Fabrication shops, shipyards and site crews cut long straight edges in steel plate with a hand-guided gas torch, and the edge wanders. They need a track-type oxy-fuel cutting carriage: a portable, self-driven machine that carries one oxygen-acetylene torch along a track laid on the plate. It must hold a steady speed in either direction and prepare weld bevels.

The operator sets the torch by hand beside a hot cut, in gloves. He must be able to push the carriage back to the start without waiting for the motor. One quick movement must shut off all gas and leave the flame settings as they were. Two people set up machine and track. Tracks are laid end to end for longer cuts.

The maker is a welding-equipment firm with machining, gear cutting, sheet-metal work, brazing, painting and assembly. Its regional suppliers offer castings, forgings, mouldings, rubber parts, plating and electronics.

| Item | Target or limit |
|---|---|
| Volume | 3,000 a year |
| Speed | 50 to 750 mm/min, stepless, both ways |
| Speed change under load | 5% at most |
| Hose drag to overcome | 15 N |
| Travel on one track | at least 1,300 mm; track no longer than 2 m |
| Cut line, from track edge | 80 to 350 mm |
| Bevel | 45° either way |
| Lean along the cut | 0 to 15° |
| Nozzle above plate | 5 to 60 mm |
| Plate | 6 to 100 mm, with bought three-seat 30° cone nozzles |
| Gas | oxygen 6 bar, acetylene 0.5 bar; M16 × 1.5 inlets, fuel left-handed |
| Circle cutting | accepts M10 radius rods on either side |
| Supply | 220 V, 50 Hz, earthed |
| Stability | stands unaided at full sideways reach |
| Base, without torch arm | 500 × 270 mm |
| Mass with one track | 23 kg |

---

**What the cut asks for**

The driving force is small: 15 N of hose drag on a 36 mm wheel radius is 0.54 N·m. The speed is the hard part. A 72 mm wheel covers 226 mm a turn, so 750 mm/min is only 3.3 r/min. The other hard case is tipping, because the torch hangs well outside the wheels.

**A torch hung outside the track**

1. *Track and wheels.* Two knurled drive wheels and two casters run in rolled grooves 182 mm apart. Their 5 mm treads fit a 5.4 mm groove floor, which holds the line. The rail is 1.9 mm steel, 1,800 × 210 mm. Its 76 holes of 50 mm take out about 2.2 kg (76 × 1,963 mm² × 1.9 mm × 7.85 g/cm³). Wing screws lock the casters, or free them for circles.

2. *Sliding cross bar.* A fixed bar with a sliding saddle would always stick out to full reach. A swinging arm alone would turn the torch as it changed the offset. I let the bar slide through its seat, so that on near cuts its tail balances the torch. At full reach the torch stands 540 mm from the column. Half the saddle (22) and half the seat (37) bring the bar to 599 mm, so it is 600 long.

3. *Bar section.* The bar is C45 tube, 28.5 outside and 21.5 inside. With 20 N at 503 mm from the seat and about 18,000 mm⁴ left after rack and keyway, it sags 20 × 503³ / (3 × 206,000 × 18,000) = 0.23 mm. Brass keys in seat and saddle stop it rolling.

4. *Iron bottom pan.* The pan is grey iron, 5 mm thick and 15 mm under the tail. I estimate 17.1 kg for the carriage, with its centre of mass 12 mm inside the wheel line at full reach. An aluminium pan of the same shape would save 2.6 kg near the middle. The centre would then move to 17.1 × 79 / 14.5 = 93 mm, outside the wheels at 91. Yet 12 mm resists only 2.0 N·m, and 15 N of sideways hose pull at the inlets, 225 mm up, makes 3.4. The pan needs more iron on the side away from the torch, how much to be worked out; the mass limit leaves 23 − 20.7 = 2.3 kg for it and the stops.

**From 4,200 r/min to three**

5. *Two worms and a spur pair.* Spur gears alone would need about five pairs. Worm stages of 36 and 26 to 1, then 24 and 32 teeth, give 1,248 to 1. That is 3.37 r/min, or 761 mm/min. The worms are case-hardened and their wheels bronze.

6. *Torque.* The 30 W motor gives 0.068 N·m. At 20% efficiency that is 17 N·m at the axle. The wheels should slip at about 25 N, or 0.9 N·m, so slip protects the gears. The clutch shaft runs in sealed 6000 bearings and the axle in 6002s. The upright worm shaft runs in flanged sintered bushes that take its thrust.

7. *Clutch.* The worms resist being driven backwards, so the carriage can't be pushed while in gear. A quarter turn of the deck lever slides the spur pinion 11.3 mm, past its mate's 10 mm teeth. The facing tooth ends are pointed, so they find mesh again.

8. *Speed control.* A thyristor board compares the dial's voltage with the motor's back voltage. It hangs under the panel on the side away from the flame. A three-position toggle reverses the motor, and its middle position cuts it off.

**Aiming one nozzle in gloves**

9. *Slides.* Bar, saddle and post are each moved by a ten-tooth pinion, 31 mm a turn. Bar and saddle share the rack cut in the bar; the post has its own. Slit bores squeezed by wing screws lock them. Screw feeds would be finer but slow over 300 mm.

10. *Angles.* The lead tilt is two faces drawn together by a lever. The bevel is a trunnion in a slit knuckle, with a scale every 5°. Both lever handles fold straight, so they spin past their neighbours.

11. *Seat.* The clamp lever puts an estimated 145 MPa into its ring, close to the 160 MPa or so at which die-cast A380 yields. It is therefore forged in 6061 and treated to T6.

**Three gas streams, one handle**

12. *Quick valve.* A quarter-turn plug in a forged brass distributor puts a rubber pad under each of three outlets. The needle valves downstream keep their settings. Three separate cocks would take three movements. The bore steps from 14 to 12 mm, so no O-ring is pushed over a port, and the land between oxygen and fuel is vented.

13. *Torch.* Three tubes lead to a coned head, and the gases mix in the bought nozzle. Fuel unions are left-handed. The hoses are 820 mm long; I estimate the worst position needs 757.

**Heat on one side**

14. Two embossed steel plates, 192 × 88 mm with a 6 mm air gap, shield the body beside the cut.

**Making 3,000 a year**

- Body, gear case and lid, saddle, post sleeve, knuckle, torch clamp and handwheels: die-cast A380, with draft, and machined at seats, bores, threads and slits.
- Pan: sand-cast, since iron can't be die-cast here and its shape is simple.
- Shafts, worms, gears and gas fittings: turned; gears hobbed.
- Rail and shield: press and roll work. Panel and clutch plate: laser-cut.
- Valve knobs: moulded in glass-filled nylon.
- Bought: motor, nozzle, bearings, connectors, hoses, O-rings and fasteners.

**Assembly and service**

1. Build the gear case with shafts, motor and lid, packed with grease; pin on the wheels.
2. Screw the drive under the deck by four M6 screws; pin on the clutch lever.
3. Fit board, earth screw and wired panel. The leads hang in loops, so the panel lifts 60 mm while connected.
4. Close the pan; add casters and shield.
5. Fit column, seat, bar, saddle and torch holder.
6. Braze and leak-test the torch's gas ways before its barrel goes on, then clamp it in.
7. Fit distributor and valves, connect the hoses, middle union first while a spanner has room, and leak-test.

To regrease, take off the pan, the clutch lever and the motor's two leads, drop the drive and lift its lid.

**Check against the brief**

| Target | Verdict |
|---|---|
| Volume | Met by the processes chosen; not costed |
| Speed | Top met, 761 mm/min; 50 mm/min needs 276 r/min at the motor, to be tested |
| 5% speed change | To be tested |
| 15 N drag | About 25 N before slip, to be tested |
| Travel, track length | Met: 1,475 mm with every wheel on the rail, of which the end stops may take 175; 1,800 mm |
| Cut line | Met: reaches 435 mm, and the torch clears the shield at 80 |
| Bevel | Met with the torch's top leaning away from the track; missed on near lines with it leaning over the track, where the heat shield is in the way and 45° needs a line about 150 mm out; would the buyer lay the track that far off for it? |
| Lean | Met: about 23° with the nozzle 10 mm up |
| Nozzle height | Met: from the plate to 77 mm, torch upright |
| Plate range | Nozzle seat fits; cutting to be tested |
| Gas | Inlets met; tightness to be tested |
| Radius rods | Met: an M10 socket on each side |
| Supply | Met: earthed, with a 1 A fuse |
| Stability | 12 mm margin by estimate, to be tested; too little for a sideways hose pull |
| Base | Met: 432 × 239 mm, or 255 wide with a caster turned out |
| Mass | 19.6 kg as drawn; my piece-by-piece sum is nearer 20.7, to be weighed with the added iron and stops |

Weak spots to cure:

- With the bar pointing straight ahead and wound out, the centre of mass is only about 2 mm behind the axle. At full lead tilt it is over the axle, and a light pull on the hoses tips the carriage. A stop on the column must end the swing short of the front, at an angle to be worked out; the torch then serves one side only.
- The bar has no end stops, so it can be wound out of its seat. It needs a removable stop at each end, to keep the saddle on too.
- The rail has no end stop and the carriage no limit switch, so the operator must stay with it. A removable stop must close each end of the laid track; the wheels' slip against it is to be tested.

The model below still lacks the added iron and the stops for swing, bar and track. All four must be in before release, and the buyer must have answered the bevel question.

design.py (build123d, millimetres) builds the pieces and their assembly, and ends with product, the parts list, where each made piece names the folder of its shop programs. Its other words: bodies: what moves as one, the first standing still; joins: how the copies of a body hold; joints: a tree, each at 0 in the pose drawn; flexible: thin and springy; stops: copies that meet at the end of a range; loops: pins that close a linkage; couples: gears, screws, belts and cables; followers: pushed along until they touch; cables: drawn only; order: each copy with the way it comes from, and how far; show: about six seconds of the product at work; along: threaded on before the wire is fixed; planet: wheels on a carrier; pushed: stays until it is moved on; seat: steadied by a rider; yearly: how many are made in a year; spec: the ratings, loads, sizes and flows of such a product; drives: what moves each axis; tools: tool points with their payload. Part 1 of 4:

FILE: design.py
import math
from functools import cache
from typing import NamedTuple

from build123d import *


class Drilling(NamedTuple):
    """A machined hole: depth at full diameter; thread is the tapped length, and d is then the major diameter."""

    at: tuple
    along: tuple
    d: float
    depth: float
    thread: float = 0
    fine: float = 0
    reamed: bool = False
    flat: bool = False
    lead_in: float = 0

    @property
    def pitch(self):
        return self.fine or COARSE[self.d]

    @property
    def core(self):
        return round(self.d - self.pitch + 0.01, 1) if self.thread else self.d


class Gear(NamedTuple):
    """An involute gear; worm_d is the pitch diameter of the single-start worm that drives a worm wheel."""

    module: float
    teeth: int
    width: float
    shift: float = 0
    backlash: float = 0.1
    worm_d: float = 0

    @property
    def helix(self):
        return math.asin(self.module / self.worm_d) if self.worm_d else 0

    @property
    def pitch_d(self):
        return self.module * self.teeth / math.cos(self.helix)

    @property
    def tip_d(self):
        return self.pitch_d + 2 * self.module * (1 + self.shift)

    @property
    def root_d(self):
        return self.tip_d - 4.5 * self.module

    @property
    def lead(self):
        return math.pi * self.pitch_d / self.teeth


COARSE = {2.5: 0.45, 3: 0.5, 4: 0.7, 5: 0.8, 6: 1, 8: 1.25, 10: 1.5}
UP, DOWN, RIGHT, LEFT, FRONT, REAR = (0, 0, 1), (0, 0, -1), (1, 0, 0), (-1, 0, 0), (0, 1, 0), (0, -1, 0)
SIDES = (-1, 1)
ON_BASE = (Align.CENTER, Align.CENTER, Align.MIN)
PRESSURE_ANGLE = math.radians(20)
PLAY = 0.05  # running and slip fits, off the shaft
SLIP = 0.03  # ground shafts in reamed hubs, off the shaft
PRESS = 0.04  # press fits, on the shaft
SEAT_N7, SEAT_K6, KEYSEAT_P9, DOWEL_PRESS, STOP_PIN_PRESS = 0.018, 0.01, 0.026, 0.03, 0.02  # how tight bearings, key and dowels sit
STOCK = 0.5  # on machined faces of die castings
DRAFT, CORE_DRAFT, STEP_DRAFT = 1.5, 2, 5
SLIT = 2  # sawn through each clamp

# Rail
RAIL_L, RAIL_W, RAIL_Y = 1800, 210, -145
RAIL_T, GROOVE_DEPTH, GROOVE_FLOOR, GROOVE_ANGLE = 1.9, 3.1, 5.4, 45  # section
RAIL_HOLE_D, RAIL_PITCH, RAIL_ROW, RAIL_HOLES = 50, 65, 50, 25
TRACK = 91  # half the gauge
TRAVEL = (-800, 720)  # at the rear end the casters have left the grooves

# Carriage: heights are above the wheels' contact, and y = 0 is the axle
WHEEL_D, CASTER_D, TREAD_W, WHEEL_W, WHEEL_PIN = 72, 40, 5, 14, 13
AXLE_Z = WHEEL_D / 2
CASTER_Y, CASTER_TRAIL, CASTER_BOSS_D, CASTER_BOSS_TOP, CASTER_RIB, STEM_D = -276, 14, 23, 85, 15, 12
FORK_T, FORK_GAP, FORK_L, FORK_TOP, FORK_EYE_R, FORK_HOLE_D, RIVET_D, CASTER_BORE = 1.9, 15.2, 18, 45, 8, 6, 8, 12
RIM_Z, SKIRT_Z, DECK_Z, PLATE_Z, PAD_Z, FOOT_Z, WALL, HOOD_DRAFT = 49, 80, 110, 112, 114, 116, 5, 4
HOOD_PLAN = [(96, -262), (96, -35), (84, 47)]
SKIRT_PLAN = [(58, -333), (89, -281), (102.5, -246), (102.5, -30)]
SKIRT_TOP = [(-30, SKIRT_Z), (-205, SKIRT_Z), (-240, 87), (-305, 112), (-340, 112)]
HANDLE_UNDERSIDE = [(-340, 97), (-312, 97), (-293.5, 72), (-291.5, RIM_Z)]
HANDLE_WINDOW = [(68.5, -302), (84, -276), (88, -250)]
LEDGE_UNDERSIDE = [(70, RIM_Z), (75, 56), (76, 70), (95, 81), (99, 88)]
LEDGE_TOP = [(98, 94), (93, 98), (40, 105)]
LEDGE_W, LEDGE_HOLE_D, LEDGE_HOLES = 165, 16, [(s * 57, 68) for s in SIDES]
ARCH_R, WELL_R, WELL_X = 46, 41, 80
DECK_PAD, FOOT_BOSS_D = (150, 80), 76
PLATE_PAD_PLAN = [(86, -150), (86, -38)]
VENT_X, VENT_W, VENT_H = (-36, -18, 0, 18, 36), 8, 20
PAN_Z, PAN_SEAT_Z = 6.5, 45
PAN_WALL, PAN_SOLE, PAN_SOLE_Y, PAN_STOCK, PAN_RELIEF_R = 5, 15, (-172, -132), 3, 10  # iron, and thickest at the tail, it is the counterweight of the arm
PAN_PLAN = [(92, -262), (101.5, -243), (101.5, -40), (79.5, -40), (79.5, 46)]
PAN_TAIL = [(-270, 46), (-247, 41), (-236, 28), (-226, PAN_Z)]
PAN_SCREWS = [(s * x, y) for x, y in ((67, 34), (58, -248)) for s in SIDES]
SIDE_HOLE_Z = 60  # shield bolts, radius rod sockets and caster locks
ROD_SOCKET_X, ROD_SOCKET_Y, ROD_SOCKET_AF = 81.5, 61, 17.462
SHIELD_L, SHIELD_H, SHIELD_R, SHIELD_T, SHIELD_RIM, SHIELD_DISH = 192, 88, 8, 1.52, 10, 2
SHIELD_Y, SHIELD_PAD_X, SHIELD_BOLT_Y, SHIELD_GAP, SHIELD_SLOT = -106, 108, (-63, -159), 6, (9, 19)
RATING_PLATE, RATING_T, RATING_AT = (76, 36), 0.76, (47, -91)

# Control panel
PANEL_L, PANEL_W, PANEL_T, PANEL_AT, PANEL_SLOPE = 168, 105, 1.52, (0, -193.5, 117.5), 5
PANEL_SCREWS = [(i * 79.5, j * 48) for i in SIDES for j in SIDES]
LAMP_AT, FUSE_AT, TOGGLE_AT, DIAL_AT, SOCKET_AT = (-49, 21), (33, 21), (-49, -19), (-3, -1), (50, -16)
BUSH_HOLE_D, DIAL_HOLE_D, DIAL_TAB, SOCKET_HOLE_D, SOCKET_SCREW_R = 12.2, 8.3, 11.5, 23, 18
DIAL_SWEEP, DIAL_TICKS, DIAL_TICK_R, DIAL_SET = 300, 21, 16, -60

# Speed board
BOARD_W, BOARD_L, BOARD_T, BOARD_AT, BOSS_Z, POST_L = 54, 112, 1.6, (64, -184), 98, 40
BOARD_HOLES = [(i * 20, j * 51) for i in SIDES for j in SIDES]
MAINS_PLUG_AT, MOTOR_PLUG_AT, DIAL_PLUG_AT, PLUG_PITCH = (-20, -30), (-20, -2), (-20, 20), 3.96
EARTH_AT, TAG_T = (15, -237), 0.8

# Gearbox, 36 x 26 x 32 / 24 = 1248 to 1: 761 mm/min at 4200 r/min
FAST_WHEEL = Gear(1, 36, 8, backlash=0.15, worm_d=16)
SLOW_WHEEL = Gear(1.5, 26, 12, backlash=0.15, worm_d=18)
SLIDING_PINION, AXLE_GEAR = Gear(1.25, 24, 10), Gear(1.25, 32, 10)
TOOTH_POINT, TOOTH_POINT_DEPTH = 60, 3.8
WORM_L, HUB_L, HUB_PIN, WORM_PIN = 20, 10, 5, -21
AXLE_D, AXLE_SEAT_D, AXLE_BODY_D, CLUTCH_SHAFT_D, SLOW_SEAT_D, JOURNAL_D, FAST_SEAT_D = 15, 16, 18.5, 12, 11, 8, 10
CLUTCH_SHAFT_Y = -(SLIDING_PINION.pitch_d + AXLE_GEAR.pitch_d) / 2
WORM_SHAFT_AT = ((FAST_WHEEL.pitch_d + FAST_WHEEL.worm_d) / 2, CLUTCH_SHAFT_Y - (SLOW_WHEEL.pitch_d + SLOW_WHEEL.worm_d) / 2)
MOTOR_Y, MOTOR_Z, MOTOR_D, MOTOR_L, MOTOR_SPIGOT_D, MOTOR_SHAFT_D, MOTOR_FLANGE_T = -104, 61, 70, 110, 30, 8, 5
MOTOR_SCREWS = [(i * 42, j * 12) for i in SIDES for j in SIDES]
CASE_X, CASE_Y, CASE_Z, CASE_WALL, CASE_FLANGE_X, BEARING_X = 58, (-100, 27), (10.5, 82), 3.5, 66, 65
BEARINGS = {"6000": (10, 15.1, 26, 8), "6002": (15, 20.4, 32, 9)}  # bore, inner ring, outside, width
GASKET_T, LID_T = 0.5, 4
LID_Z, PILLAR_Z = CASE_Z[1] + GASKET_T, PAD_Z - WALL
LID_SCREWS = [(s * 61, y) for s in SIDES for y in (12, -45, -85)]
LID_DOWELS = [(-61, -5), (61, -68)]
DECK_SCREWS = [(i * 51, j * 29) for i in SIDES for j in SIDES]
BUSH_SEAT_Z, BUSH_SEAT_DEPTH, BUSH_D, BUSH_FLANGE_T = (22, 77.4), 6.5, 12, 2

# Clutch
SPINDLE_AT, CLUTCH_SET, CLUTCH_SWING = (-40, -83), -55, 90
CLUTCH_PLATE_T, CLUTCH_SCREW_R, CLUTCH_PLATE_R, CLUTCH_CORNER = 3.04, 25, 35, 16
LEVER_Z, LEVER_PIN = PLATE_Z + CLUTCH_PLATE_T + 0.7, 6
CRANK_R, CRANK_Z, SPINDLE_D, SPINDLE_TOP_D = 8, 46.5, 11, 8
CLUTCH_TRAVEL = 2 * CRANK_R * math.sin(math.radians(CLUTCH_SWING / 2))
SHIFT_X, SHIFT_ROD_Y, SHIFT_ROD_D, SHIFT_TIP_D = SPINDLE_AT[0] - CLUTCH_TRAVEL / 2, -79, 8, 7
SHIFT_SLEEVE, SHIFT_SEAT_D, SHIFT_FORK_AT, SHIFT_GROOVE_D = (-4.5, 22), 13, 11, 19
SPUR_X, KEY_X, KEY_W, KEY_L = SHIFT_X + 5.8, SHIFT_X + 12, 4, 20

# Column, cross bar and torch holder
FOOT_D, FOOT_T, FOOT_BORE, FOOT_SCREW_R = 70, 10, 36, 29
COLUMN_D, COLUMN_BASE_D, COLUMN_TOP, COLUMN_BORE = 40, 47, 211, 20
BAR_D, BAR_L, BAR_BORE, BAR_LEFT, BAR_Y, BAR_Z, SWING = 28.5, 600, 21.5, -273, -45, 180, -2
BAR_KEYWAY_W, BAR_KEYWAY_FLOOR, BAR_KEY_D, BAR_KEY_SEAT, BAR_KEY_HEAD, BAR_KEY_SLOT = 4.763, 12.4, 8, 18, (9.4, 1.8), (1.191, 0.8)
SEAT_KEY_X, SADDLE_KEY_X = 28, 13
BAR_SLEEVE_D, BAR_LUG_R, BAR_SCREW_R, BAR_LUG_TOP, BAR_LUG_UNDER = 38, 34, 26, 7, 9.5
SEAT_D, SEAT_H, SEAT_L, SEAT_SCREW_X, SEAT_BOLT_Y, SEAT_LUG_X, SEAT_HEAD_X = 49, 46, 74, 27, 30.5, 10.5, 5
SADDLE_X, SADDLE_L, SADDLE_SCREW_X = -180, 44, 13
PIVOT_AT, EYE_D, EYE_T, PIVOT_D, LEAD_TILT = (3, 39), 28, 18, 10, 21
RACK_PINION, RACK_ANGLE = Gear(1, 10, 20.8, shift=0.3), 45
RACK_PITCH = math.pi * RACK_PINION.module
PINION_TO_RACK = RACK_PINION.pitch_d / 2 + RACK_PINION.shift * RACK_PINION.module
PINION_START, PINION_SHAFT_D, BARREL_D, BARREL_L, BARREL_THREAD, BUSH_AF = -7, 8, 20, 24, 14, 15.875
HANDWHEEL_AT, HANDWHEEL_PIN, HANDWHEEL_FLUTES = 30.2, 7, 12
LARGE_HANDWHEEL, SMALL_HANDWHEEL = (50, 22, 36), (41, 17, 29)  # diameter, rim from, rim to
POST_D, POST_BORE, POST_Y, POST_DROP, POST_Z, POST_PIN_Z = 22, 16, -35, 116, (20, 196), 29
RACK_W, RACK_H, RACK_SEAT, RACK_Z, RACK_TEETH_Z = 6.35, 5, 10.5, (36, 194), (47, 183)
RACK_SCREW_Z = (RACK_Z[0] + 5, RACK_Z[1] - 5)
SLEEVE_D, SLEEVE_H, SLEEVE_LUG_Y, SLEEVE_LUG_Z, SLEEVE_LUG_X, SLEEVE_BARREL_X, RACK_WAY = 30, 58, -57, 22, 11, 5, 7
KNUCKLE_D, KNUCKLE_Y, KNUCKLE_WAIST, KNUCKLE_SCREW_R, KNUCKLE_BOSS, TRUNNION_D = 35, (-20, 12), 6, 14, 16, 24
SCALE_T, BEVEL_RANGE, BEVEL_STEP, TICK_D = 5, 45, 5, 0.8
TORCH_Y, TORCH_DROP, CLAMP_D, CLAMP_H, CLAMP_SCREW_Y, CLAMP_LUG_X = -65, 7, 38, 31, -89, 10
LEVER_D, LEVER_ROOT, LEVER_SPLAYS, LEVER_L, LEVER_STEM_D, LEVER_BALL_D = 14, 22, (0, 12), 51, 7.5, 15
TONGUE_T, TONGUE_PLAY, HINGE_END, HINGE_ROOM, HINGE_HEAD = 5, 0.2, 5, 8.3, 14  # the last three count from the hinge pin
LEVER_FOLD, SEAT_LEVER_FOLD = 99.5, 93.3  # from straight until the handle meets its hub, or the column
WASHER_T = 1.6

# Gas distributor
DISTRIBUTOR_Z, DISTRIBUTOR_TURN, DISTRIBUTOR_X, DISTRIBUTOR_D = 225, -30, (-19, 49), 24
OUTLET_X, OUTLET_Z, INLET_Y, INLET_AF = (-6, 15, 36), 16, 17, 19.05  # cutting oxygen, preheat oxygen, fuel
INLET_X = (OUTLET_X[0], OUTLET_X[2])
PLUG_D, PLUG_RING_X, PLUG_LEVER_X, PLUG_STOP_R, PLUG_STOP_ANGLES = 14, (-14, 23, 28, 45), -23, 9.7, (67, 203)
PLUG_STEP_X, PLUG_STEP, PLUG_RAMP, PLUG_RAMP_ANGLE, PLUG_COLLAR_D = (20.5, 41.5), 1, 0.45, 60, 16.5
STOP_PIN_D, SEAL_PAD_D, SEAL_PAD_H, SEAL_PAD_SQUEEZE, OUTLET_PORT_D = 2.5, 7, 4, 0.5, 3
GAS_BORE, SOCKET_D, TAIL_SOCKET_D, SOCKET_DEPTH, BRAZE_GAP, BARB_D = 4.5, 10.5, 9, 5, 0.1, 8
UNION_D, UNION_PITCH, UNION_AF = 12, 1.25, 14.287  # M12 x 1.25 hose unions on 60 degree cones
NIPPLE_L, LONG_NIPPLE_L, VALVE_TAIL_L, HOSE_TAIL_L, FERRULE_AT, HOSE_D = 12, 28, 9, 27, 9, 13
VALVE_L, VALVE_W, VALVE_NECK, KNOB_AT, KNOB_D, KNOB_H, NEEDLE_PITCH = 22.225, 15.875, 17, 24, 28, 11, 0.75
PACKING_T, GLAND_GRIP = 4, 4.5  # the gland nut has thread to spare, to squeeze the packing and follow its wear
NEEDLE_D, NEEDLE_SQUARE, NEEDLE_OPEN, KNOB_HUB, KNOB_STUD = 5, 4, 4 * 360, (2, 8), 4.3

# Torch and nozzle
TORCH_D, TORCH_BORE, TORCH_TOP, TORCH_CAP_Z, TORCH_SEAT_Z, TORCH_HEAD_Z = 30, 27, 44, 34, -28, (-40, -4)
TORCH_PORT_R, TORCH_PORTS = 10, (270, 150, 30)  # cutting oxygen, preheat oxygen, fuel
GAS_TUBE_D, GAS_TUBE_R, TUBE_SOCKET_DEPTH, CAP_SPIGOT, FEED_Z, HEAD_PLUG = 5, 9.5, 4, 3.5, (15.5, 9.25, 4), (3.9, 1.8)
CAP_AF, CAP_TURN, NOZZLE_NUT_AF = 31.75, -30, 23.812
SEAT_CONE_D, SEAT_CONE_ANGLE = 16, 30  # three-seat nozzle cone
NOZZLE_L, NOZZLE_TOP, CUTTING_BORE, FLAME_PORTS, FLAME_PORT_D, FLAME_R, MIXING_R = 58, 13, 1.6, 6, 0.8, 2.25, 4.5


def frame(at, z, x=None):
    return Plane(at, x_dir=x, z_dir=z).location


def point(place, x=0, y=0, z=0):
    return tuple(round(v, 4) for v in (place * Pos(x, y, z)).position)


def way(place, direction=UP):
    return tuple(round(v, 6) for v in (place * Pos(direction)).position - place.position)


def polar(r, degrees):
    return r * math.cos(math.radians(degrees)), r * math.sin(math.radians(degrees))


def around(centre, r, count, start=0):
    return [(centre[0] + x, centre[1] + y) for x, y in (polar(r, start + 360 * k / count) for k in range(count))]


# Where features lie in their pieces
PANEL_PLACE = Pos(PANEL_AT) * Rot(PANEL_SLOPE, 0, 0)
RACK_UP = Vector(0, *polar(1, RACK_ANGLE))
RACK_ACROSS = Vector(0, *polar(1, RACK_ANGLE + 90))
BAR_MESH = RACK_UP * (BAR_D / 2 - RACK_PINION.module + PINION_TO_RACK)
SEAT_BARREL = Pos(0, BAR_Y, 0) * frame(BAR_MESH, RACK_ACROSS, -RACK_UP)
SEAT_LUG = Pos(0, BAR_Y, 0) * Rot(RACK_ANGLE, 0, 0)
SADDLE_BARREL = frame(BAR_MESH, -RACK_ACROSS, -RACK_UP)
SADDLE_LUG = frame((0, 0, 0), FRONT, LEFT)
SEAT_KEY, SADDLE_KEY = (frame(at, -RACK_ACROSS, RIGHT) for at in ((SEAT_KEY_X, BAR_Y, 0), (SADDLE_KEY_X, 0, 0)))
SLEEVE_BARREL = frame((SLEEVE_BARREL_X, POST_Y - (RACK_SEAT + RACK_H - RACK_PINION.module + PINION_TO_RACK), 0), LEFT, FRONT)
KNUCKLE_SCREW = Rot(0, -45, 0) * Pos(-KNUCKLE_SCREW_R, 0, 0)
HANDLE_IN_HUB = [Pos(0, 0, LEVER_ROOT) * Rot(0, 90 - splay, 0) for splay in LEVER_SPLAYS]
FOOT_SCREWS = around((0, 0), FOOT_SCREW_R, 4)
CLUTCH_SCREWS = around(SPINDLE_AT, CLUTCH_SCREW_R, 3, 30)
SOCKET_SCREWS = around(SOCKET_AT, SOCKET_SCREW_R, 3, 45)
RATING_RIVETS = [(i * (RATING_PLATE[0] / 2 - 4), j * (RATING_PLATE[1] / 2 - 4)) for i in SIDES for j in SIDES]
RAIL_PUNCHES = [(x, (k - (n - 1) / 2) * RAIL_PITCH) for x, n in ((-RAIL_ROW, RAIL_HOLES), (0, RAIL_HOLES + 1), (RAIL_ROW, RAIL_HOLES)) for k in range(n)]
PLUG_STOPS = [polar(PLUG_STOP_R, angle) for angle in PLUG_STOP_ANGLES]
TORCH_TUBES = [polar(GAS_TUBE_R, angle) for angle in TORCH_PORTS]


# Sketches and features that several pieces share


def outline(plane, corners, radius=0):
    with BuildSketch(plane) as sketch:
        Polygon(*corners, align=None)
        if radius:
            fillet(sketch.vertices(), radius)
    return sketch.sketch


def disc(plane, d, at=(0, 0)):
    with BuildSketch(plane) as sketch:
        with Locations(at):
            Circle(d / 2)
    return sketch.sketch


def oblong(plane, start, end, width):
    middle = (Vector(start) + Vector(end)) / 2
    with BuildSketch(plane) as sketch:
        SlotCenterPoint(middle, end, width)
    return sketch.sketch


def plan(right_half, radius, z, inset=0):
    """A plan that is alike left and right, from its corners on the right, rear to front."""
    with BuildSketch(Plane.XY.offset(z)) as sketch:
        Polygon(*right_half, *[(-x, y) for x, y in reversed(right_half)], align=None)
        if inset:
            offset(amount=-inset, kind=Kind.INTERSECTION)
        fillet(sketch.vertices(), radius)
    return sketch.sketch


def turn(section, place=Location(), mode=Mode.ADD):
    """Revolves a half section, given as (diameter, z) corners, about the z axis of place."""
    corners = [(d / 2, z) for d, z in section]
    sketch = outline(Plane(place * Plane.XZ.location), corners)
    revolve(sketch, Axis(place.position, Plane(place).z_dir), mode=mode)


def steps(start, *lands, bore=0, edge=0.5):
    """The half section of a stepped round from z = start through lands (diameter, end z), its ends chamfered."""
    section, z = [], start
    for d, end in lands:
        section += [(d, z), (d, end)]
        z = end
    first, last = lands[0][0], lands[-1][0]
    if edge:
        section = [(first - 2 * edge, start), (first, start + edge), *section[1:-1], (last, z - edge), (last - 2 * edge, z)]
    if bore and edge:
        return section + [(bore + 2 * edge, z), (bore, z - edge), (bore, start + edge), (bore + 2 * edge, start)]
    return section + [(bore, z), (bore, start)]


def cone(place, d, length, draft, mode=Mode.ADD):
    """A boss or core pin that narrows from d by its draft."""
    turn([(0, 0), (d, 0), (d - 2 * length * math.tan(math.radians(draft)), length), (0, length)], place, mode)


def core_through(place, d, length):
    """The cored bore that two pins leave, with stock for boring to d."""
    mouth = d - STOCK
    waist = mouth - length * math.tan(math.radians(CORE_DRAFT))
    turn([(0, -length / 2), (mouth, -length / 2), (waist, 0), (mouth, length / 2), (0, length / 2)], place, Mode.SUBTRACT)


def drill(holes):
    for hole in holes:
        section = [(0, 0), (hole.d + 2 * hole.lead_in, 0)] + [(hole.d, hole.lead_in)] * bool(hole.lead_in)
        if hole.thread:
            section += [(hole.d, hole.thread), (hole.core, hole.thread)]
        section += [(hole.core, hole.depth), (0, hole.depth + (0 if hole.flat else 0.3 * hole.core))]
        turn(section, frame(hole.at, hole.along), Mode.SUBTRACT)


def sunk(place, z, d, depth, **how):
    """A hole that goes down the z axis of place from height z."""
    return Drilling(point(place, z=z), way(place, DOWN), d, depth, **how)


def across_corners(flats):
    return flats / math.cos(math.pi / 6)


def hexagon_corners(flats, start, end, notched=False):
    """The stretch of a half section that chamfers a hexagon; a notch in its corners marks a left-hand thread."""
    corners, middle = across_corners(flats), (start + end) / 2
    edge = round((corners - flats) * 0.35, 1)
    notch = [(corners + 0.1, middle - 0.55), (flats + 0.5, middle - 0.55), (flats + 0.5, middle + 0.55), (corners + 0.1, middle + 0.55)] * notched
    return [(flats - 0.4, start), (corners + 0.1, start + edge), *notch, (corners + 0.1, end - edge), (flats - 0.4, end)]


def from_hexagon_bar(flats):
    with BuildSketch() as bar:
        RegularPolygon(flats / 2, 6, major_radius=False)
    extrude(bar.sketch, 100, both=True, mode=Mode.INTERSECT)


def fluted(plane, d, count, flute_d, depth):
    with BuildSketch(plane) as sketch:
        Circle(d / 2)
        with PolarLocations((d + flute_d) / 2 - depth, count, 180 / count):
            Circle(flute_d / 2, mode=Mode.SUBTRACT)
    return sketch.sketch


def gear_outline(gear, z, twist=0):
    pitch_r, tip_r = gear.pitch_d / 2, gear.tip_d / 2
    root_r, base_r = gear.root_d / 2, pitch_r * math.cos(PRESSURE_ANGLE)
    thickness = gear.module * (math.pi / 2 + 2 * gear.shift * math.tan(PRESSURE_ANGLE)) - gear.backlash

    def half_angle(r):
        roll = math.acos(min(base_r / r, 1))
        return math.degrees(thickness / gear.pitch_d + math.tan(PRESSURE_ANGLE) - PRESSURE_ANGLE - math.tan(roll) + roll)

    low = max(root_r, base_r)
    radii = [low + (tip_r - low) * k / 3 for k in range(4)]
    with BuildSketch(Plane.XY.offset(z)) as sketch:
        with BuildLine():
            for tooth in range(gear.teeth):
                middle, step = twist + 360 * tooth / gear.teeth, 360 / gear.teeth
                for side in SIDES:
                    Spline(*[polar(r, middle + side * half_angle(r)) for r in radii])
                    if root_r < low:
                        Line(polar(root_r, middle + side * half_angle(low)), polar(low, middle + side * half_angle(low)))
                CenterArc((0, 0), tip_r, middle - half_angle(tip_r), 2 * half_angle(tip_r))
                CenterArc((0, 0), root_r, middle + half_angle(low), step - 2 * half_angle(low))
        make_face()
    return sketch.sketch


def teeth(gear, middle=0):
    if gear.worm_d:  # hobbed straight through at the worm's lead angle, without a throat
        twist = math.degrees(gear.width * math.tan(gear.helix) / gear.pitch_d)
        loft([gear_outline(gear, middle + s * gear.width / 2, s * twist) for s in SIDES], ruled=True)
    else:
        extrude(gear_outline(gear, middle - gear.width / 2), gear.width, UP)


def point_teeth(gear, end):
    """Points one end of every tooth, so that the clutch's gears turn each other into mesh."""
    half_width = TOOTH_POINT_DEPTH * math.tan(math.radians(TOOTH_POINT / 2))
    with BuildPart(mode=Mode.PRIVATE) as groove:
        turn([(0, -TOOTH_POINT_DEPTH), (2 * half_width, 0), (0, 0)])
        extrude(outline(Plane.YZ, [(0, -TOOTH_POINT_DEPTH), (half_width, 0), (-half_width, 0)]), 3 * gear.module, RIGHT)
    face = frame((0, 0, end * gear.width / 2), (0, 0, end), RIGHT)
    for gap in range(gear.teeth):
        add(groove.part.moved(face * Rot(0, 0, 360 * (gap + 0.5) / gear.teeth) * Pos(gear.root_d / 2, 0, 0)), mode=Mode.SUBTRACT, clean=False)


def tooth_gap(module, pitch_line, middle=0):
    """The corners (height, along) of one gap of a rack or worm."""
    half, slope = math.pi * module / 4, math.tan(PRESSURE_ANGLE)
    return [(pitch_line + h * module, middle + s * (half + h * module * slope)) for h, s in ((1.2, -1), (-1.25, -1), (-1.25, 1), (1.2, 1))]


def rack_gaps(start, end, through):
    """The middles of the gaps between start and end, one of them at through."""
    return [through + k * RACK_PITCH for k in range(math.ceil((start - through) / RACK_PITCH), math.floor((end - through) / RACK_PITCH) + 1)]


def cut_rack(pitch_line, gaps):
    comb = [corner for z in gaps for corner in tooth_gap(RACK_PINION.module, pitch_line, z)]
    back = pitch_line + 3 * RACK_PINION.module
    extrude(outline(Plane.XZ.offset(BAR_D / 2), [*comb, (back, comb[-1][1]), (back, comb[0][1])]), BAR_D, FRONT, mode=Mode.SUBTRACT)


def cut_worm(wheel):
    path = Edge.make_helix(wheel.lead, wheel.lead, wheel.worm_d / 2)
    groove = Solid.sweep(outline(Plane.XZ, tooth_gap(wheel.module, wheel.worm_d / 2)).face(), path, is_frenet=True)
    turns = math.ceil(WORM_L / 2 / wheel.lead + 0.5)
    for k in range(-turns, turns):
        add(groove.moved(Pos(0, 0, k * wheel.lead)), mode=Mode.SUBTRACT, clean=False)


def cross_pin(d, through, z, along=FRONT):
    return Drilling(tuple(Vector(0, 0, z) - Vector(along) * (through / 2)), along, d, through + 1)


# Rail


def make_rail():
    lean, corner = GROOVE_DEPTH / math.tan(math.radians(GROOVE_ANGLE)), RAIL_T * math.tan(math.radians(GROOVE_ANGLE / 2))

    def skin(floor, z):
        groove = ((-floor - lean, z + GROOVE_DEPTH), (-floor, z), (floor, z), (floor + lean, z + GROOVE_DEPTH))
        return [(-RAIL_W / 2, z + GROOVE_DEPTH), *[(s * TRACK + x, h) for s in SIDES for x, h in groove], (RAIL_W / 2, z + GROOVE_DEPTH)]

    with BuildPart() as rail:
        with BuildSketch(Plane.XZ) as section:
            Polygon(*skin(GROOVE_FLOOR / 2 + 2 * corner, 0), *reversed(skin(GROOVE_FLOOR / 2 + corner, RAIL_T)), align=None)
            bends = section.vertices().filter_by(lambda v: abs(v.X) < RAIL_W / 2 - 1).group_by(Axis.Y)
            for levels, radius in ((bends[0] + bends[3], 2 * RAIL_T), (bends[1] + bends[2], RAIL_T)):
                fillet([section.vertices().sort_by_distance(v)[0] for v in levels], radius)
        extrude(amount=RAIL_L / 2, both=True)
        with BuildSketch():
            with Locations(*RAIL_PUNCHES):
                Circle(RAIL_HOLE_D / 2)
        extrude(amount=2 * GROOVE_DEPTH, mode=Mode.SUBTRACT)
    return rail.part


# Body


def side_view(corners, radius=0, mode=Mode.INTERSECT, half_width=160):
    extrude(outline(Plane.YZ, corners, radius), half_width, both=True, mode=mode)


def hood(inset):
    with BuildPart() as part:
        extrude(plan(HOOD_PLAN, 12 - inset, RIM_Z, inset), DECK_Z - RIM_Z - inset, UP, taper=HOOD_DRAFT)
        fillet(part.edges().group_by(Axis.Z)[-1], 1.5 if inset else 3)
        side_view([(-270 + inset, 68), (-247 + inset, 120), (-280, 120)], mode=Mode.SUBTRACT)
    return part.part


def arches(radius, inner_x, outer_x):
    """The two half drums over the drive wheels."""
    rise = AXLE_Z + radius + 1
    with BuildPart() as part:
        for s in SIDES:
            corners = [(s * inner_x, RIM_Z), (s * outer_x, RIM_Z), (s * (outer_x - 1), rise), (s * (inner_x + 1), rise)]
            extrude(outline(Plane.XZ, corners), radius, both=True)
        extrude(disc(Plane.YZ, 2 * radius, (0, AXLE_Z)), outer_x + 1, both=True, mode=Mode.INTERSECT)
    return part.part


def skirt_and_handle():
    with BuildPart() as part:
        extrude(plan(SKIRT_PLAN, 12, RIM_Z), 70, UP, taper=DRAFT)
        extrude(plan(HANDLE_WINDOW, 8, 120), 75, DOWN, taper=DRAFT, mode=Mode.SUBTRACT)
        side_view([(-20, RIM_Z), (-20, SKIRT_Z), *SKIRT_TOP[1:], *HANDLE_UNDERSIDE])
        crown = part.faces().filter_by(lambda f: f.normal_at().Z > 0.8)
        fillet([e for e in crown.edges() if sum(e in f.edges() for f in crown) == 1], 2)
    return part.part


def ledge():
    """The front grip, with the bands that sweep back from it along the hood."""
    with BuildPart() as bands:
        extrude(plan(HOOD_PLAN, 13, RIM_Z, -2), DECK_Z - RIM_Z, UP, taper=HOOD_DRAFT)
        side_view([(-95, RIM_Z), (42, RIM_Z), (42, 104), (-25, 101), (-95, 72)])
    with BuildPart() as part:
        extrude(plan([(LEDGE_W / 2, 30), (LEDGE_W / 2, 105)], 3, RIM_Z), 60, UP, taper=DRAFT)
        side_view([(LEDGE_TOP[-1][0], RIM_Z), *LEDGE_UNDERSIDE, *LEDGE_TOP])
        fillet(part.edges().filter_by(Axis.X).filter_by(lambda e: e.center().Y > 90), 5)
        for x, y in LEDGE_HOLES:
            cone(Pos(x, y, 98), LEDGE_HOLE_D + 7, 5.5, 10)
        add(bands.part)
    return part.part


def plinth(inset):
    with BuildPart() as part:
        with BuildSketch(Plane(PANEL_PLACE).offset(-18)):
            RectangleRounded(PANEL_L + 6.5 - 2 * inset, PANEL_W + 6.5 - 2 * inset, 6)
        extrude(amount=18 - inset, taper=8)
        fillet(part.faces().sort_by(Axis.Z)[-1].edges(), 0.6)
    return part.part


@cache
def body_room():
    """All that the lower die forms: the inside, the wheel wells, the hollows under both grips, and the vents."""
    with BuildPart() as room:
        add(hood(WALL))
        extrude(plan([(90, -254), (99.5, -240), (99.5, -30)], 4, RIM_Z), SKIRT_Z - RIM_Z - WALL, UP, taper=3)
        add(arm_hollows())
        with BuildSketch(Plane.XY.offset(DECK_Z - WALL - 1)):
            RectangleRounded(DECK_PAD[0] - 7, DECK_PAD[1] - 7, 4)
        extrude(amount=PAD_Z - DECK_Z + 1, taper=STEP_DRAFT)
        add(plinth(WALL))
        extrude(plan(PLATE_PAD_PLAN, 3, DECK_Z - WALL - 1, WALL + 1), PLATE_Z - DECK_Z + 1, UP, taper=STEP_DRAFT)
        for s in SIDES:
            extrude(oblong(Plane.XY.offset(DECK_Z), (s * (WELL_X - 1), -WELL_R - 1), (s * 110, -WELL_R - 1), 6), DECK_Z - RIM_Z, DOWN, taper=1.3, mode=Mode.SUBTRACT)
            extrude(oblong(Plane.XY.offset(RIM_Z), (s * (TRACK + 3), CASTER_Y + 14), (s * (TRACK + 3), -240), 9), SKIRT_Z - RIM_Z - WALL + 1, UP, taper=CORE_DRAFT)
        for x, y in PAN_SCREWS:  # bosses and ribs
            cone(Pos(x, y, RIM_Z), 8, 70, -0.7, Mode.SUBTRACT)
            extrude(oblong(Plane.XY.offset(RIM_Z + 70), (x, y), (x, y + math.copysign(14, y)), 4.5), 68, DOWN, taper=0.8, mode=Mode.SUBTRACT)
        for x, y in [EARTH_AT, *BOARD_POSTS]:
            cone(Pos(x, y, BOSS_Z), 8, 22, -3, Mode.SUBTRACT)
        for x, y in FOOT_SCREWS + CLUTCH_SCREWS:
            cone(Pos(x, y, DECK_Z - 6), 10, 9, -CORE_DRAFT, Mode.SUBTRACT)
        for at in PANEL_SCREWS:
            cone(Pos(point(PANEL_PLACE, *at, -8)), 9, 7, -STEP_DRAFT, Mode.SUBTRACT)
        add(arches(WELL_R, WELL_X, 112))
        add(ledge_hollow())
        extrude(plan([(55, -327), (68, -306)], 3, SKIRT_TOP[-1][1] - WALL), 25, DOWN, taper=-CORE_DRAFT)
        for x in (-36, -12, 12, 36):  # finger grooves
            extrude(disc(Plane.XZ.offset(295), 44, (x, 79)), 45)
        for x in VENT_X:
            extrude(oblong(Plane.XY.offset(RIM_Z), (x, -268), (x, -250), VENT_W), VENT_H, UP, taper=3)
    return room.part


def arm_hollows():
    with BuildPart() as part:
        for s in SIDES:
            for start, width in ((-242, 16), (-260, 6.5)):
                extrude(oblong(Plane.XY.offset(RIM_Z), (s * TRACK, start), (s * TRACK, -210), width), 50, UP, taper=DRAFT)
        side_view([(-30, RIM_Z), *[(y, z - WALL) for y, z in SKIRT_TOP], (-340, RIM_Z)])
    return part.part


def ledge_hollow():
    with BuildPart() as part:
        extrude(plan([(LEDGE_W / 2 - 6.5, 45), (LEDGE_W / 2 - 6.5, 95)], 3, RIM_Z), 55, UP, taper=DRAFT)
        side_view([(40, RIM_Z), (100, RIM_Z), (100, 93), (40, 101)])
        fillet(part.faces().sort_by(Axis.Z)[-1].edges(), 1)
    return part.part


@cache
def cast_body():
    with BuildPart() as body:
        add(hood(0))
        add(skirt_and_handle())
        add(ledge())
        add(arches(ARCH_R, 70, 103))
        with BuildSketch(Plane.XY.offset(DECK_Z - 3)):
            RectangleRounded(*DECK_PAD, 5)
        extrude(amount=PAD_Z - DECK_Z + 3, taper=STEP_DRAFT)
        add(plinth(0))
        deck = body.faces().filter_by(Plane.XY).filter_by_position(Axis.Z, DECK_Z - 0.1, DECK_Z + 0.1).sort_by(SortBy.AREA)[-1]
        fillet([edge for foot in deck.inner_wires() for edge in foot.edges()], 1.5)
        extrude(plan(PLATE_PAD_PLAN, 3, DECK_Z - 3), PLATE_Z - DECK_Z + 3, UP, taper=STEP_DRAFT)
        cone(Pos(0, 0, PAD_Z), FOOT_BOSS_D, FOOT_Z - PAD_Z, STEP_DRAFT)
        for s in SIDES:
            cone(Pos(s * TRACK, CASTER_Y, RIM_Z), CASTER_BOSS_D, CASTER_BOSS_TOP - RIM_Z, DRAFT)
            extrude(oblong(Plane.XY.offset(RIM_Z), (s * TRACK, CASTER_Y), (s * TRACK, CASTER_Y + 6 - CASTER_RIB), 12), SKIRT_Z - RIM_Z + 2, UP, taper=DRAFT)
            extrude(oblong(Plane.XY.offset(RIM_Z), (s * (TRACK + 3), CASTER_Y + 4), (s * (TRACK + 3), -245), 16), SKIRT_Z - RIM_Z, UP, taper=DRAFT)
            for y in SHIELD_BOLT_Y:
                with BuildSketch(Plane.XY.offset(RIM_Z)):
                    with Locations((s * (SHIELD_PAD_X - 4), y)):
                        RectangleRounded(10, 22, 3)
                extrude(amount=23, taper=DRAFT)
        add(body_room(), mode=Mode.SUBTRACT)
        with BuildSketch(Plane.XY.offset(DECK_Z + 16)):  # opening under the panel
            with Locations((0, PANEL_AT[1])):
                RectangleRounded(146, 84, 8)
        extrude(amount=20, dir=DOWN, taper=STEP_DRAFT, mode=Mode.SUBTRACT)
        for x, y in LEDGE_HOLES:
            cone(frame((x, y, 104), DOWN), LEDGE_HOLE_D + 1, 10, STEP_DRAFT, Mode.SUBTRACT)
        for x, y in FOOT_SCREWS:
            cone(frame((x, y, FOOT_Z), DOWN), 3.6, 7, 3.6, Mode.SUBTRACT)
        for s in SIDES:
            cone(Pos(s * TRACK, CASTER_Y, RIM_Z), STEM_D - 0.6, 32.5, 1.7, Mode.SUBTRACT)
        drill(BODY_SEATS)
    return body.part


BOARD_POSTS = [(BOARD_AT[0] + x, BOARD_AT[1] + y) for x, y in BOARD_HOLES]
BODY_SEATS = [
    *[Drilling((s * (SHIELD_PAD_X + 1), y, SIDE_HOLE_Z), (-s, 0, 0), 17, 1, flat=True) for s in SIDES for y in SHIELD_BOLT_Y],
    *[Drilling((s * (ROD_SOCKET_X + 1), ROD_SOCKET_Y, SIDE_HOLE_Z), (-s, 0, 0), 21, 1, flat=True) for s in SIDES],
]
BODY_HOLES = [
    *[Drilling((x, y, PAD_Z), DOWN, 6.6, WALL + 1) for x, y in DECK_SCREWS],
    *[Drilling((x, y, FOOT_Z), DOWN, 5, 16, 14) for x, y in FOOT_SCREWS],
    *[Drilling((x, y, PLATE_Z), DOWN, 4, 12, 10) for x, y in CLUTCH_SCREWS],
    Drilling((*SPINDLE_AT, PLATE_Z), DOWN, SPINDLE_D + 1, WALL + 1),
    *[Drilling((RATING_AT[0] + x, RATING_AT[1] + y, PLATE_Z), DOWN, 2, WALL + 1) for x, y in RATING_RIVETS],
    *[sunk(PANEL_PLACE * Pos(at), 0, 3, 11, thread=9.5) for at in PANEL_SCREWS],
    *[Drilling((x, y, RIM_Z), UP, 4, 12, 10) for x, y in PAN_SCREWS],
    *[Drilling((x, y, BOSS_Z), UP, 3, 8.5, 7) for x, y in BOARD_POSTS],
    Drilling((*EARTH_AT, BOSS_Z), UP, 4, 10.5, 8.5),
    *[Drilling((s * TRACK, CASTER_Y, RIM_Z), UP, STEM_D, 28, reamed=True, lead_in=0.5) for s in SIDES],
    *[Drilling((s * TRACK, CASTER_Y - CASTER_RIB, SIDE_HOLE_Z), FRONT, 6, 14.5, 12.5) for s in SIDES],
    *[Drilling((s * SHIELD_PAD_X, y, SIDE_HOLE_Z), (-s, 0, 0), 8, 15, 13) for s in SIDES for y in SHIELD_BOLT_Y],
    *[Drilling((s * ROD_SOCKET_X, ROD_SOCKET_Y, SIDE_HOLE_Z), (-s, 0, 0), 14, 11, 9, fine=1) for s in SIDES],
]


def make_body():
    with BuildPart() as body:
        add(cast_body())
        drill(BODY_HOLES)
    return body.part


def pan_shape(wall, sole):
    tail = [(y + sole * 0.6, max(z + wall, PAN_Z + sole)) for y, z in PAN_TAIL]
    step = [(PAN_SOLE_Y[0], PAN_Z + sole), (PAN_SOLE_Y[1], PAN_Z + wall)] * (sole > wall)
    with BuildPart() as part:
        extrude(plan(PAN_PLAN, 8, RIM_Z + PAN_STOCK, wall), RIM_Z + PAN_STOCK, DOWN, taper=CORE_DRAFT)
        side_view([(-300, tail[0][1]), *tail, *step, (80, PAN_Z + wall), (80, 90), (-300, 90)], 14)
        floor = part.faces().filter_by(lambda f: f.normal_at().Z < -0.2)
        fillet([e for e in floor.edges() if sum(e in f.edges() for f in floor) == 1], 3 if wall else 3.5)
    return part.part


def pan_screw_wells(z, d):
    """Round at the tail; at the front they open into the corners."""
    for x, y in PAN_SCREWS:
        reach = 20 if y > 0 else 0
        with BuildSketch(Plane.XY.offset(z)) as well:
            with Locations((x + math.copysign(reach, x), y + reach)):
                RectangleRounded(d + 2 * reach, d + 2 * reach, d / 2) if reach else Circle(d / 2)
        extrude(well.sketch, z, DOWN, taper=-CORE_DRAFT, mode=Mode.SUBTRACT)


@cache
def pan_room():
    with BuildPart() as room:
        add(pan_shape(PAN_WALL, PAN_SOLE))
        pan_screw_wells(RIM_Z + PAN_STOCK, 22)
        with BuildSketch(Plane.YZ):  # notches for the wheels' hubs
            with Locations((0, AXLE_Z)):
                Circle(15)
            with Locations((0, RIM_Z + PAN_STOCK + 1)):
                Rectangle(33, 2)
            make_hull()
        extrude(amount=WELL_X + 5, both=True)
    return room.part


@cache
def cast_bottom_pan():
    with BuildPart() as pan:
        add(pan_shape(0, 0))
        add(pan_room(), mode=Mode.SUBTRACT)
        pan_screw_wells(PAN_SEAT_Z - 2, 10)
    return pan.part


PAN_HOLES = [hole for x, y in PAN_SCREWS for hole in (Drilling((x, y, PAN_SEAT_Z - 2), UP, 9, 2, flat=True), Drilling((x, y, RIM_Z), DOWN, 4.5, 7))]
PAN_DRAINS = [Drilling((s * 45, y, PAN_Z), UP, 5.5, PAN_SOLE + 1) for s in SIDES for y in (-200, -120)]
PAN_RELIEF_PLAN, PAN_RELIEF_Z = [(CASE_X + 1, CASE_Y[0] - 1), (CASE_X + 1, CASE_Y[1] + 1)], CASE_Z[0] - 1


def make_bottom_pan():
    with BuildPart() as pan:
        add(cast_bottom_pan())
        split(bisect_by=Plane.XY.offset(RIM_Z), keep=Keep.BOTTOM)
        extrude(plan(PAN_RELIEF_PLAN, PAN_RELIEF_R, PAN_RELIEF_Z), RIM_Z, UP, mode=Mode.SUBTRACT)  # clears the gear case
        drill(PAN_HOLES + PAN_DRAINS)
    return pan.part


SHIELD_SLOTS = [(y - SHIELD_Y, 0) for y in SHIELD_BOLT_Y]
SHIELD_FIELD = (SHIELD_L - 2 * SHIELD_RIM, SHIELD_H - 2 * SHIELD_RIM, 4)


def make_shield_plate():
    length, height, radius = SHIELD_FIELD
    with BuildPart() as plate:
        with BuildSketch():
            RectangleRounded(SHIELD_L, SHIELD_H, SHIELD_R)
        extrude(amount=SHIELD_T)
        for z, mode in ((SHIELD_T, Mode.ADD), (0, Mode.SUBTRACT)):
            with BuildSketch(Plane.XY.offset(z)):
                RectangleRounded(length + 2 * SHIELD_DISH, height + 2 * SHIELD_DISH, radius + SHIELD_DISH)
            extrude(amount=SHIELD_DISH, taper=45, mode=mode)
        with BuildSketch():
            with Locations(*SHIELD_SLOTS):
                SlotOverall(SHIELD_SLOT[1], SHIELD_SLOT[0], rotation=90)
        extrude(amount=SHIELD_T + SHIELD_DISH, mode=Mode.SUBTRACT)
    return plate.part


ROD_THREAD = Drilling((0, 0, 5), DOWN, 10, 18, 15.5)  # M10 for the radius rod


def make_radius_rod_socket():
    with BuildPart() as socket:
        turn([(0, -7), (13, -7), (14, -6.5), (14, -1.5), (12.6, -1.5), (12.6, 0), *hexagon_corners(ROD_SOCKET_AF, 0, 5), (0, 5)])
        from_hexagon_bar(ROD_SOCKET_AF)
        drill([ROD_THREAD])
    return socket.part


def panel_outline():
    with BuildSketch() as sketch:
        RectangleRounded(PANEL_L, PANEL_W, 3)
        holes = {BUSH_HOLE_D: [LAMP_AT, FUSE_AT, TOGGLE_AT], DIAL_HOLE_D: [DIAL_AT], SOCKET_HOLE_D: [SOCKET_AT], 3.4: PANEL_SCREWS + SOCKET_SCREWS, 3: [(DIAL_AT[0] + DIAL_TAB, DIAL_AT[1])]}
        for d, places in holes.items():
            with Locations(*places):
                Circle(d / 2, mode=Mode.SUBTRACT)
    return sketch.sketch


def dial_ticks():
    angles = [DIAL_SET + DIAL_SWEEP * k / (DIAL_TICKS - 1) for k in range(DIAL_TICKS)]
    return [[around(DIAL_AT, r, 1, angle)[0] for r in (DIAL_TICK_R, DIAL_TICK_R + (2.5 if k % 2 else 5))] for k, angle in enumerate(angles)]


def make_panel():
    with BuildPart() as panel:
        extrude(panel_outline(), PANEL_T)
        for start, end in dial_ticks():
            extrude(oblong(Plane.XY.offset(PANEL_T), start, end, 0.3), 0.3, DOWN, mode=Mode.SUBTRACT)
    return panel.part


def make_rating_plate():
    with BuildPart() as plate:
        with BuildSketch():
            RectangleRounded(*RATING_PLATE, 2)
            with Locations(*RATING_RIVETS):
                Circle(1.2, mode=Mode.SUBTRACT)
        extrude(amount=RATING_T)
    return plate.part


# Wheels


def tread(d):
    half = [(d - 12.2, WHEEL_W / 2), (d - 1.4, TREAD_W / 2 + 1.4), (d, TREAD_W / 2)]
    return [(across, -z) for across, z in half] + half[::-1]


DRIVE_WHEEL_PIN, DRIVE_WHEEL_BORE = cross_pin(4, 24, -WHEEL_PIN), Drilling((0, 0, -WHEEL_PIN - 6), UP, AXLE_D, 19.5, reamed=True, lead_in=0.5)


def make_drive_wheel():
    hub, face = DRIVE_WHEEL_BORE.at[2], WHEEL_W / 2
    with BuildPart() as wheel:
        turn([(0, hub), (23, hub), (24, hub + 0.5), (24, -face), *tread(WHEEL_D), (0, face)])
        drill([DRIVE_WHEEL_BORE, DRIVE_WHEEL_PIN])
    return wheel.part


def make_caster_wheel():
    face, bore = WHEEL_W / 2, CASTER_BORE
    with BuildPart() as wheel:
        turn([(bore, -face - 0.4), (17, -face - 0.4), (17, -face), *tread(CASTER_D), (17, face), (17, face + 0.4), (bore, face + 0.4)])
    return wheel.part


def make_caster_bush():
    with BuildPart() as bush:  # the rivet draws the fork's legs onto it, so the wheel stays free
        turn(steps(-FORK_GAP / 2, (CASTER_BORE - PLAY, FORK_GAP / 2), bore=RIVET_D + 0.1, edge=0.3))
    return bush.part


FORK_DROP, FORK_KNEE = FORK_TOP - CASTER_D / 2, 6
FORK_HOLES = [Drilling((0, 0, 0), DOWN, FORK_HOLE_D, FORK_T + 1), Drilling((-FORK_GAP / 2 - FORK_T, -CASTER_TRAIL, -FORK_DROP), RIGHT, RIVET_D + 0.1, FORK_GAP + 2 * FORK_T + 1)]


def fork_leg():
    """The corners (y, z, radius) of a leg, from its front edge round the wheel's pin."""
    foot = -FORK_DROP - FORK_EYE_R
    return [(FORK_L / 2, -16, 5), (-CASTER_TRAIL + 4, foot, 8), (-CASTER_TRAIL - 15, foot, FORK_EYE_R), (-FORK_L / 2, -FORK_KNEE, 3)]


def make_caster_fork():
    with BuildPart() as fork:
        with BuildSketch(Plane.YZ) as leg:
            Polygon((FORK_L / 2, 0), *[corner[:2] for corner in fork_leg()], (-FORK_L / 2, 0), align=None)
            for y, z, radius in fork_leg():
                fillet(leg.vertices().sort_by_distance((y, z))[0], radius)
        extrude(amount=FORK_GAP, both=True)
        with BuildSketch(Plane.XZ):
            with Locations((0, -FORK_TOP)):
                RectangleRounded(FORK_GAP + 2 * FORK_T, 2 * FORK_TOP, 2 * FORK_T)
                RectangleRounded(FORK_GAP, 2 * (FORK_TOP - FORK_T), FORK_T, mode=Mode.SUBTRACT)
        extrude(amount=CASTER_D, both=True, mode=Mode.INTERSECT)
        drill(FORK_HOLES)
    return fork.part


def make_caster_stem():
    collar, lock, d = RIM_Z - FORK_TOP, SIDE_HOLE_Z - FORK_TOP, STEM_D - PLAY
    with BuildPart() as stem:  # the wing screw's tip lies in the groove
        turn(steps(-FORK_T, (FORK_HOLE_D - PLAY, 0), (17, collar), (d, lock - 3.2), (9, lock + 3.2), (d, collar + 26)))
    return stem.part


# Gearbox, packed to the motor's worm with semi-fluid worm-gear grease NLGI 0, which blind bush seats and sealed bearings keep in


def case_plan(z, inset=0):
    return plan([(CASE_X, CASE_Y[0]), (CASE_X, CASE_Y[1])], 8 - inset, z, inset)


def case_flange(z):
    with BuildSketch(Plane.XY.offset(z)) as sketch:
        with Locations((0, sum(CASE_Y) / 2)):
            RectangleRounded(2 * CASE_FLANGE_X, CASE_Y[1] - CASE_Y[0] + 1, 12)
    return sketch.sketch


SHAFTS = ((0, "6002"), (CLUTCH_SHAFT_Y, "6000"))


@cache
def case_room():
    top, floor = CASE_Z[1] + STOCK, CASE_Z[0] + 3
    with BuildPart() as room:
        extrude(case_plan(top, CASE_WALL), top - floor, DOWN, taper=1.2)
        fillet(room.edges().group_by(Axis.Z)[0], 1.5)
        cone(Pos(*WORM_SHAFT_AT, floor), 21, BUSH_SEAT_Z[0] + STOCK - floor, STEP_DRAFT, Mode.SUBTRACT)
        cone(frame((*WORM_SHAFT_AT, BUSH_SEAT_Z[0] + 1), DOWN), BUSH_D - 0.8, 7, 4)
    return room.part


@cache
def cast_gear_case():
    top = CASE_Z[1] + STOCK
    with BuildPart() as case:
        extrude(case_plan(top), top - CASE_Z[0], DOWN, taper=1)
        fillet(case.edges().group_by(Axis.Z)[0], 3)
        extrude(case_flange(top), 7, DOWN, taper=2)
        for s in SIDES:
            for y, bearing in SHAFTS:
                outside = BEARINGS[bearing][2]
                face = frame((s * (BEARING_X + STOCK), y, AXLE_Z), (-s, 0, 0))
                cone(face, outside + 7, 10.5, -3)
            for y, bearing in SHAFTS:
                outside, width = BEARINGS[bearing][2:]
                face = frame((s * (BEARING_X + STOCK), y, AXLE_Z), (-s, 0, 0))
                turn([(0, 0), (outside - 0.6, 0), (outside - 1.6, width), (outside - 4, width), (outside - 5, 14), (0, 14)], face, Mode.SUBTRACT)
        motor_face = frame((0, MOTOR_Y - STOCK, MOTOR_Z), FRONT, RIGHT)
        cone(motor_face, MOTOR_SPIGOT_D + 8, 6.5, -3)
        for at in MOTOR_SCREWS:
            cone(motor_face * Pos(at), 10, 6.5, -3)
        cone(motor_face, MOTOR_SPIGOT_D - 0.6, 10, 3, Mode.SUBTRACT)
        add(case_room(), mode=Mode.SUBTRACT)
    return case.part

CASE_HOLES = [
    *[Drilling((x, y, CASE_Z[1]), DOWN, 4, 10, 8.5) for x, y in LID_SCREWS],
    *[Drilling((x, y, CASE_Z[1]), DOWN, 4 - DOWEL_PRESS, 8, reamed=True) for x, y in LID_DOWELS],
    Drilling((*WORM_SHAFT_AT, BUSH_SEAT_Z[0] + STOCK), DOWN, 22, STOCK, flat=True),
    Drilling((*WORM_SHAFT_AT, BUSH_SEAT_Z[0]), DOWN, BUSH_D, BUSH_SEAT_DEPTH, reamed=True, flat=True),
    *[Drilling((s * BEARING_X, y, AXLE_Z), (-s, 0, 0), BEARINGS[bearing][2] - SEAT_N7, BEARINGS[bearing][3], reamed=True, flat=True, lead_in=0.5) for s in SIDES for y, bearing in SHAFTS],
    *[Drilling((s * CASE_X, SHIFT_ROD_Y, AXLE_Z), (-s, 0, 0), d, 6, reamed=True) for s, d in zip(SIDES, (SHIFT_ROD_D, SHIFT_TIP_D))],
    Drilling((0, MOTOR_Y, MOTOR_Z), FRONT, MOTOR_SPIGOT_D, 9.5, reamed=True, flat=True, lead_in=0.5),
    *[Drilling((x, MOTOR_Y, MOTOR_Z + z), FRONT, 5, 12, 10.5) for x, z in MOTOR_SCREWS],
]


def make_gear_case():
    with BuildPart() as case:
        add(cast_gear_case())
        with Locations((0, MOTOR_Y, CASE_Z[1])):
            Box(200, 200, 100, align=(Align.CENTER, Align.MIN, Align.MAX), mode=Mode.INTERSECT)
        with Locations(*[(s * (BEARING_X + 1), CLUTCH_SHAFT_Y / 2, AXLE_Z) for s in SIDES]):
            Box(2, 90, 50, mode=Mode.SUBTRACT)
        drill(CASE_HOLES)
    return case.part


@cache
def cast_gear_case_lid():
    top = LID_Z + LID_T
    with BuildPart() as lid:
        extrude(case_flange(LID_Z), LID_T, UP, taper=3)
        for x, y in DECK_SCREWS:
            cone(Pos(x, y, LID_Z), 13, PILLAR_Z + STOCK - LID_Z, DRAFT)
            cone(frame((x, y, PILLAR_Z + STOCK), DOWN), 4.6, 14, 2.6, Mode.SUBTRACT)
            cone(Pos(x, y, LID_Z), 6.5, 7, 4, Mode.SUBTRACT)
        cone(Pos(*SPINDLE_AT, top), 19, 13, 2)
        cone(frame((*SPINDLE_AT, top + 13), DOWN), SPINDLE_D - 0.8, 15, 2.5, Mode.SUBTRACT)
        cone(frame((*WORM_SHAFT_AT, LID_Z), DOWN), 20, LID_Z - BUSH_SEAT_Z[1] + STOCK, STEP_DRAFT)
        cone(Pos(*WORM_SHAFT_AT, BUSH_SEAT_Z[1] - STOCK), BUSH_D - 0.8, BUSH_SEAT_DEPTH, 4, Mode.SUBTRACT)
    return lid.part


LID_HOLES = [
    *[Drilling((x, y, LID_Z), UP, 4.5, LID_T + 1) for x, y in LID_SCREWS],
    *[Drilling((x, y, LID_Z), UP, 4.1, LID_T + 1, reamed=True) for x, y in LID_DOWELS],
    Drilling((*WORM_SHAFT_AT, BUSH_SEAT_Z[1] - STOCK), UP, 22, STOCK, flat=True),
    Drilling((*WORM_SHAFT_AT, BUSH_SEAT_Z[1]), UP, BUSH_D, BUSH_SEAT_DEPTH, reamed=True, flat=True, lead_in=0.5),
    Drilling((*SPINDLE_AT, LID_Z), UP, SPINDLE_D, 19, reamed=True, lead_in=0.5),
    *[Drilling((x, y, PILLAR_Z + STOCK), DOWN, 14, STOCK, flat=True) for x, y in DECK_SCREWS],
    *[Drilling((x, y, PILLAR_Z), DOWN, 6, 16, 14) for x, y in DECK_SCREWS],
]


def make_gear_case_lid():
    with BuildPart() as lid:
        add(cast_gear_case_lid())
        drill(LID_HOLES)
    return lid.part


def make_gasket():
    with BuildPart() as gasket:
        with BuildSketch():
            add(case_flange(0))
            add(case_plan(0, CASE_WALL), mode=Mode.SUBTRACT)
            with Locations(*LID_SCREWS, *LID_DOWELS):
                Circle(2.25, mode=Mode.SUBTRACT)
        extrude(amount=GASKET_T)
    return gasket.part


MOTOR_WORM_PIN = cross_pin(3, 13, WORM_PIN)


def make_motor_worm():
    with BuildPart() as worm:
        turn(steps(WORM_PIN - 7, (13, -WORM_L / 2), (FAST_WHEEL.worm_d + 2 * FAST_WHEEL.module, WORM_L / 2), (13, WORM_L / 2 + 1.5), bore=MOTOR_SHAFT_D))
        drill([MOTOR_WORM_PIN])
        cut_worm(FAST_WHEEL)
    return worm.part


def hub_pin_z(gear):
    return gear.width / 2 + HUB_PIN


WORM_SHAFT_PIN = cross_pin(3, FAST_SEAT_D, MOTOR_Z - AXLE_Z + hub_pin_z(FAST_WHEEL))
WORM_SHAFT_THRUST = BUSH_SEAT_Z[0] + BUSH_FLANGE_T - AXLE_Z
FAST_SEAT_Z = (MOTOR_Z - AXLE_Z - FAST_WHEEL.width / 2, MOTOR_Z - AXLE_Z + FAST_WHEEL.width / 2 + HUB_L - 0.5)
JOURNAL_L = 8


def make_worm_shaft():
    journal, tip = JOURNAL_D - 0.03, SLOW_WHEEL.worm_d + 2 * SLOW_WHEEL.module
    with BuildPart() as shaft:
        turn(steps(WORM_SHAFT_THRUST - JOURNAL_L, (journal, WORM_SHAFT_THRUST), (13.5, -WORM_L / 2), (tip, WORM_L / 2), (13.5, FAST_SEAT_Z[0]), (FAST_SEAT_D - 0.02, FAST_SEAT_Z[1]), (journal, FAST_SEAT_Z[1] + JOURNAL_L)))
        drill([WORM_SHAFT_PIN])
        cut_worm(SLOW_WHEEL)
    return shaft.part


HUBS = {FAST_WHEEL: (20, FAST_SEAT_D, 3), SLOW_WHEEL: (24, SLOW_SEAT_D, 4), AXLE_GEAR: (24, AXLE_SEAT_D, 4)}  # hub, bore, pin


def hub_pin(gear):
    return cross_pin(HUBS[gear][2], HUBS[gear][0], hub_pin_z(gear))


def pinned_gear(gear):
    hub, bore, _ = HUBS[gear]
    with BuildPart() as wheel:
        teeth(gear)
        turn(steps(0, (hub, gear.width / 2 + HUB_L)))
        drill([Drilling((0, 0, gear.width / 2 + HUB_L), DOWN, bore, gear.width + HUB_L + 1, lead_in=0.5), Drilling((0, 0, -gear.width / 2), UP, bore, 1, lead_in=0.5), hub_pin(gear)])
    return wheel.part


def make_fast_worm_wheel():
    return pinned_gear(FAST_WHEEL)


def make_slow_worm_wheel():
    return pinned_gear(SLOW_WHEEL)


def make_axle_gear():
    with BuildPart() as gear:
        add(pinned_gear(AXLE_GEAR))
        point_teeth(AXLE_GEAR, -1)
    return gear.part


PINION_COLLAR = (-SLIDING_PINION.width / 2 - 6.4, (26, -SLIDING_PINION.width / 2 - 3.4))
KEYWAY_TOP, KEYSEAT_FLOOR = CLUTCH_SHAFT_D / 2 + 1.8, CLUTCH_SHAFT_D / 2 - 2.5  # DIN 6885


def make_sliding_pinion():
    with BuildPart() as pinion:
        teeth(SLIDING_PINION)
        turn(steps(*PINION_COLLAR, (SHIFT_GROOVE_D, 0)))
        drill([Drilling((0, 0, PINION_COLLAR[0]), UP, CLUTCH_SHAFT_D, 20, lead_in=0.5)])
        Box(KEYWAY_TOP, KEY_W + PLAY, 30, align=(Align.MIN, Align.CENTER, Align.CENTER), mode=Mode.SUBTRACT)
        point_teeth(SLIDING_PINION, +1)
    return pinion.part


CIRCLIPS = {10: 9.6, 12: 11.5, 15: 14.3}  # DIN 471 grooves, 1.1 wide
CIRCLIP_X = BEARING_X + 0.1


def clipped_shaft(bearing, half_length, left_d, shoulder, right_d):
    """Tight under both bearings; it steps up between them, so each gear passes freely over a bearing's seat and stops at the shoulder."""
    d, *_, width = BEARINGS[bearing]
    groove, land, seat, inner = CIRCLIPS[d], d - SLIP, d + SEAT_K6, BEARING_X - width - 0.5
    middle = (left_d - SLIP, shoulder), (right_d - SLIP, inner)
    return steps(-half_length, (land, -CIRCLIP_X - 1.1), (groove, -CIRCLIP_X), (seat, -inner), *middle, (seat, CIRCLIP_X), (groove, CIRCLIP_X + 1.1), (land, half_length))


AXLE_PINS = [cross_pin(4, AXLE_SEAT_D, z) for z in (WHEEL_PIN - TRACK, SPUR_X - hub_pin_z(AXLE_GEAR), TRACK - WHEEL_PIN)]
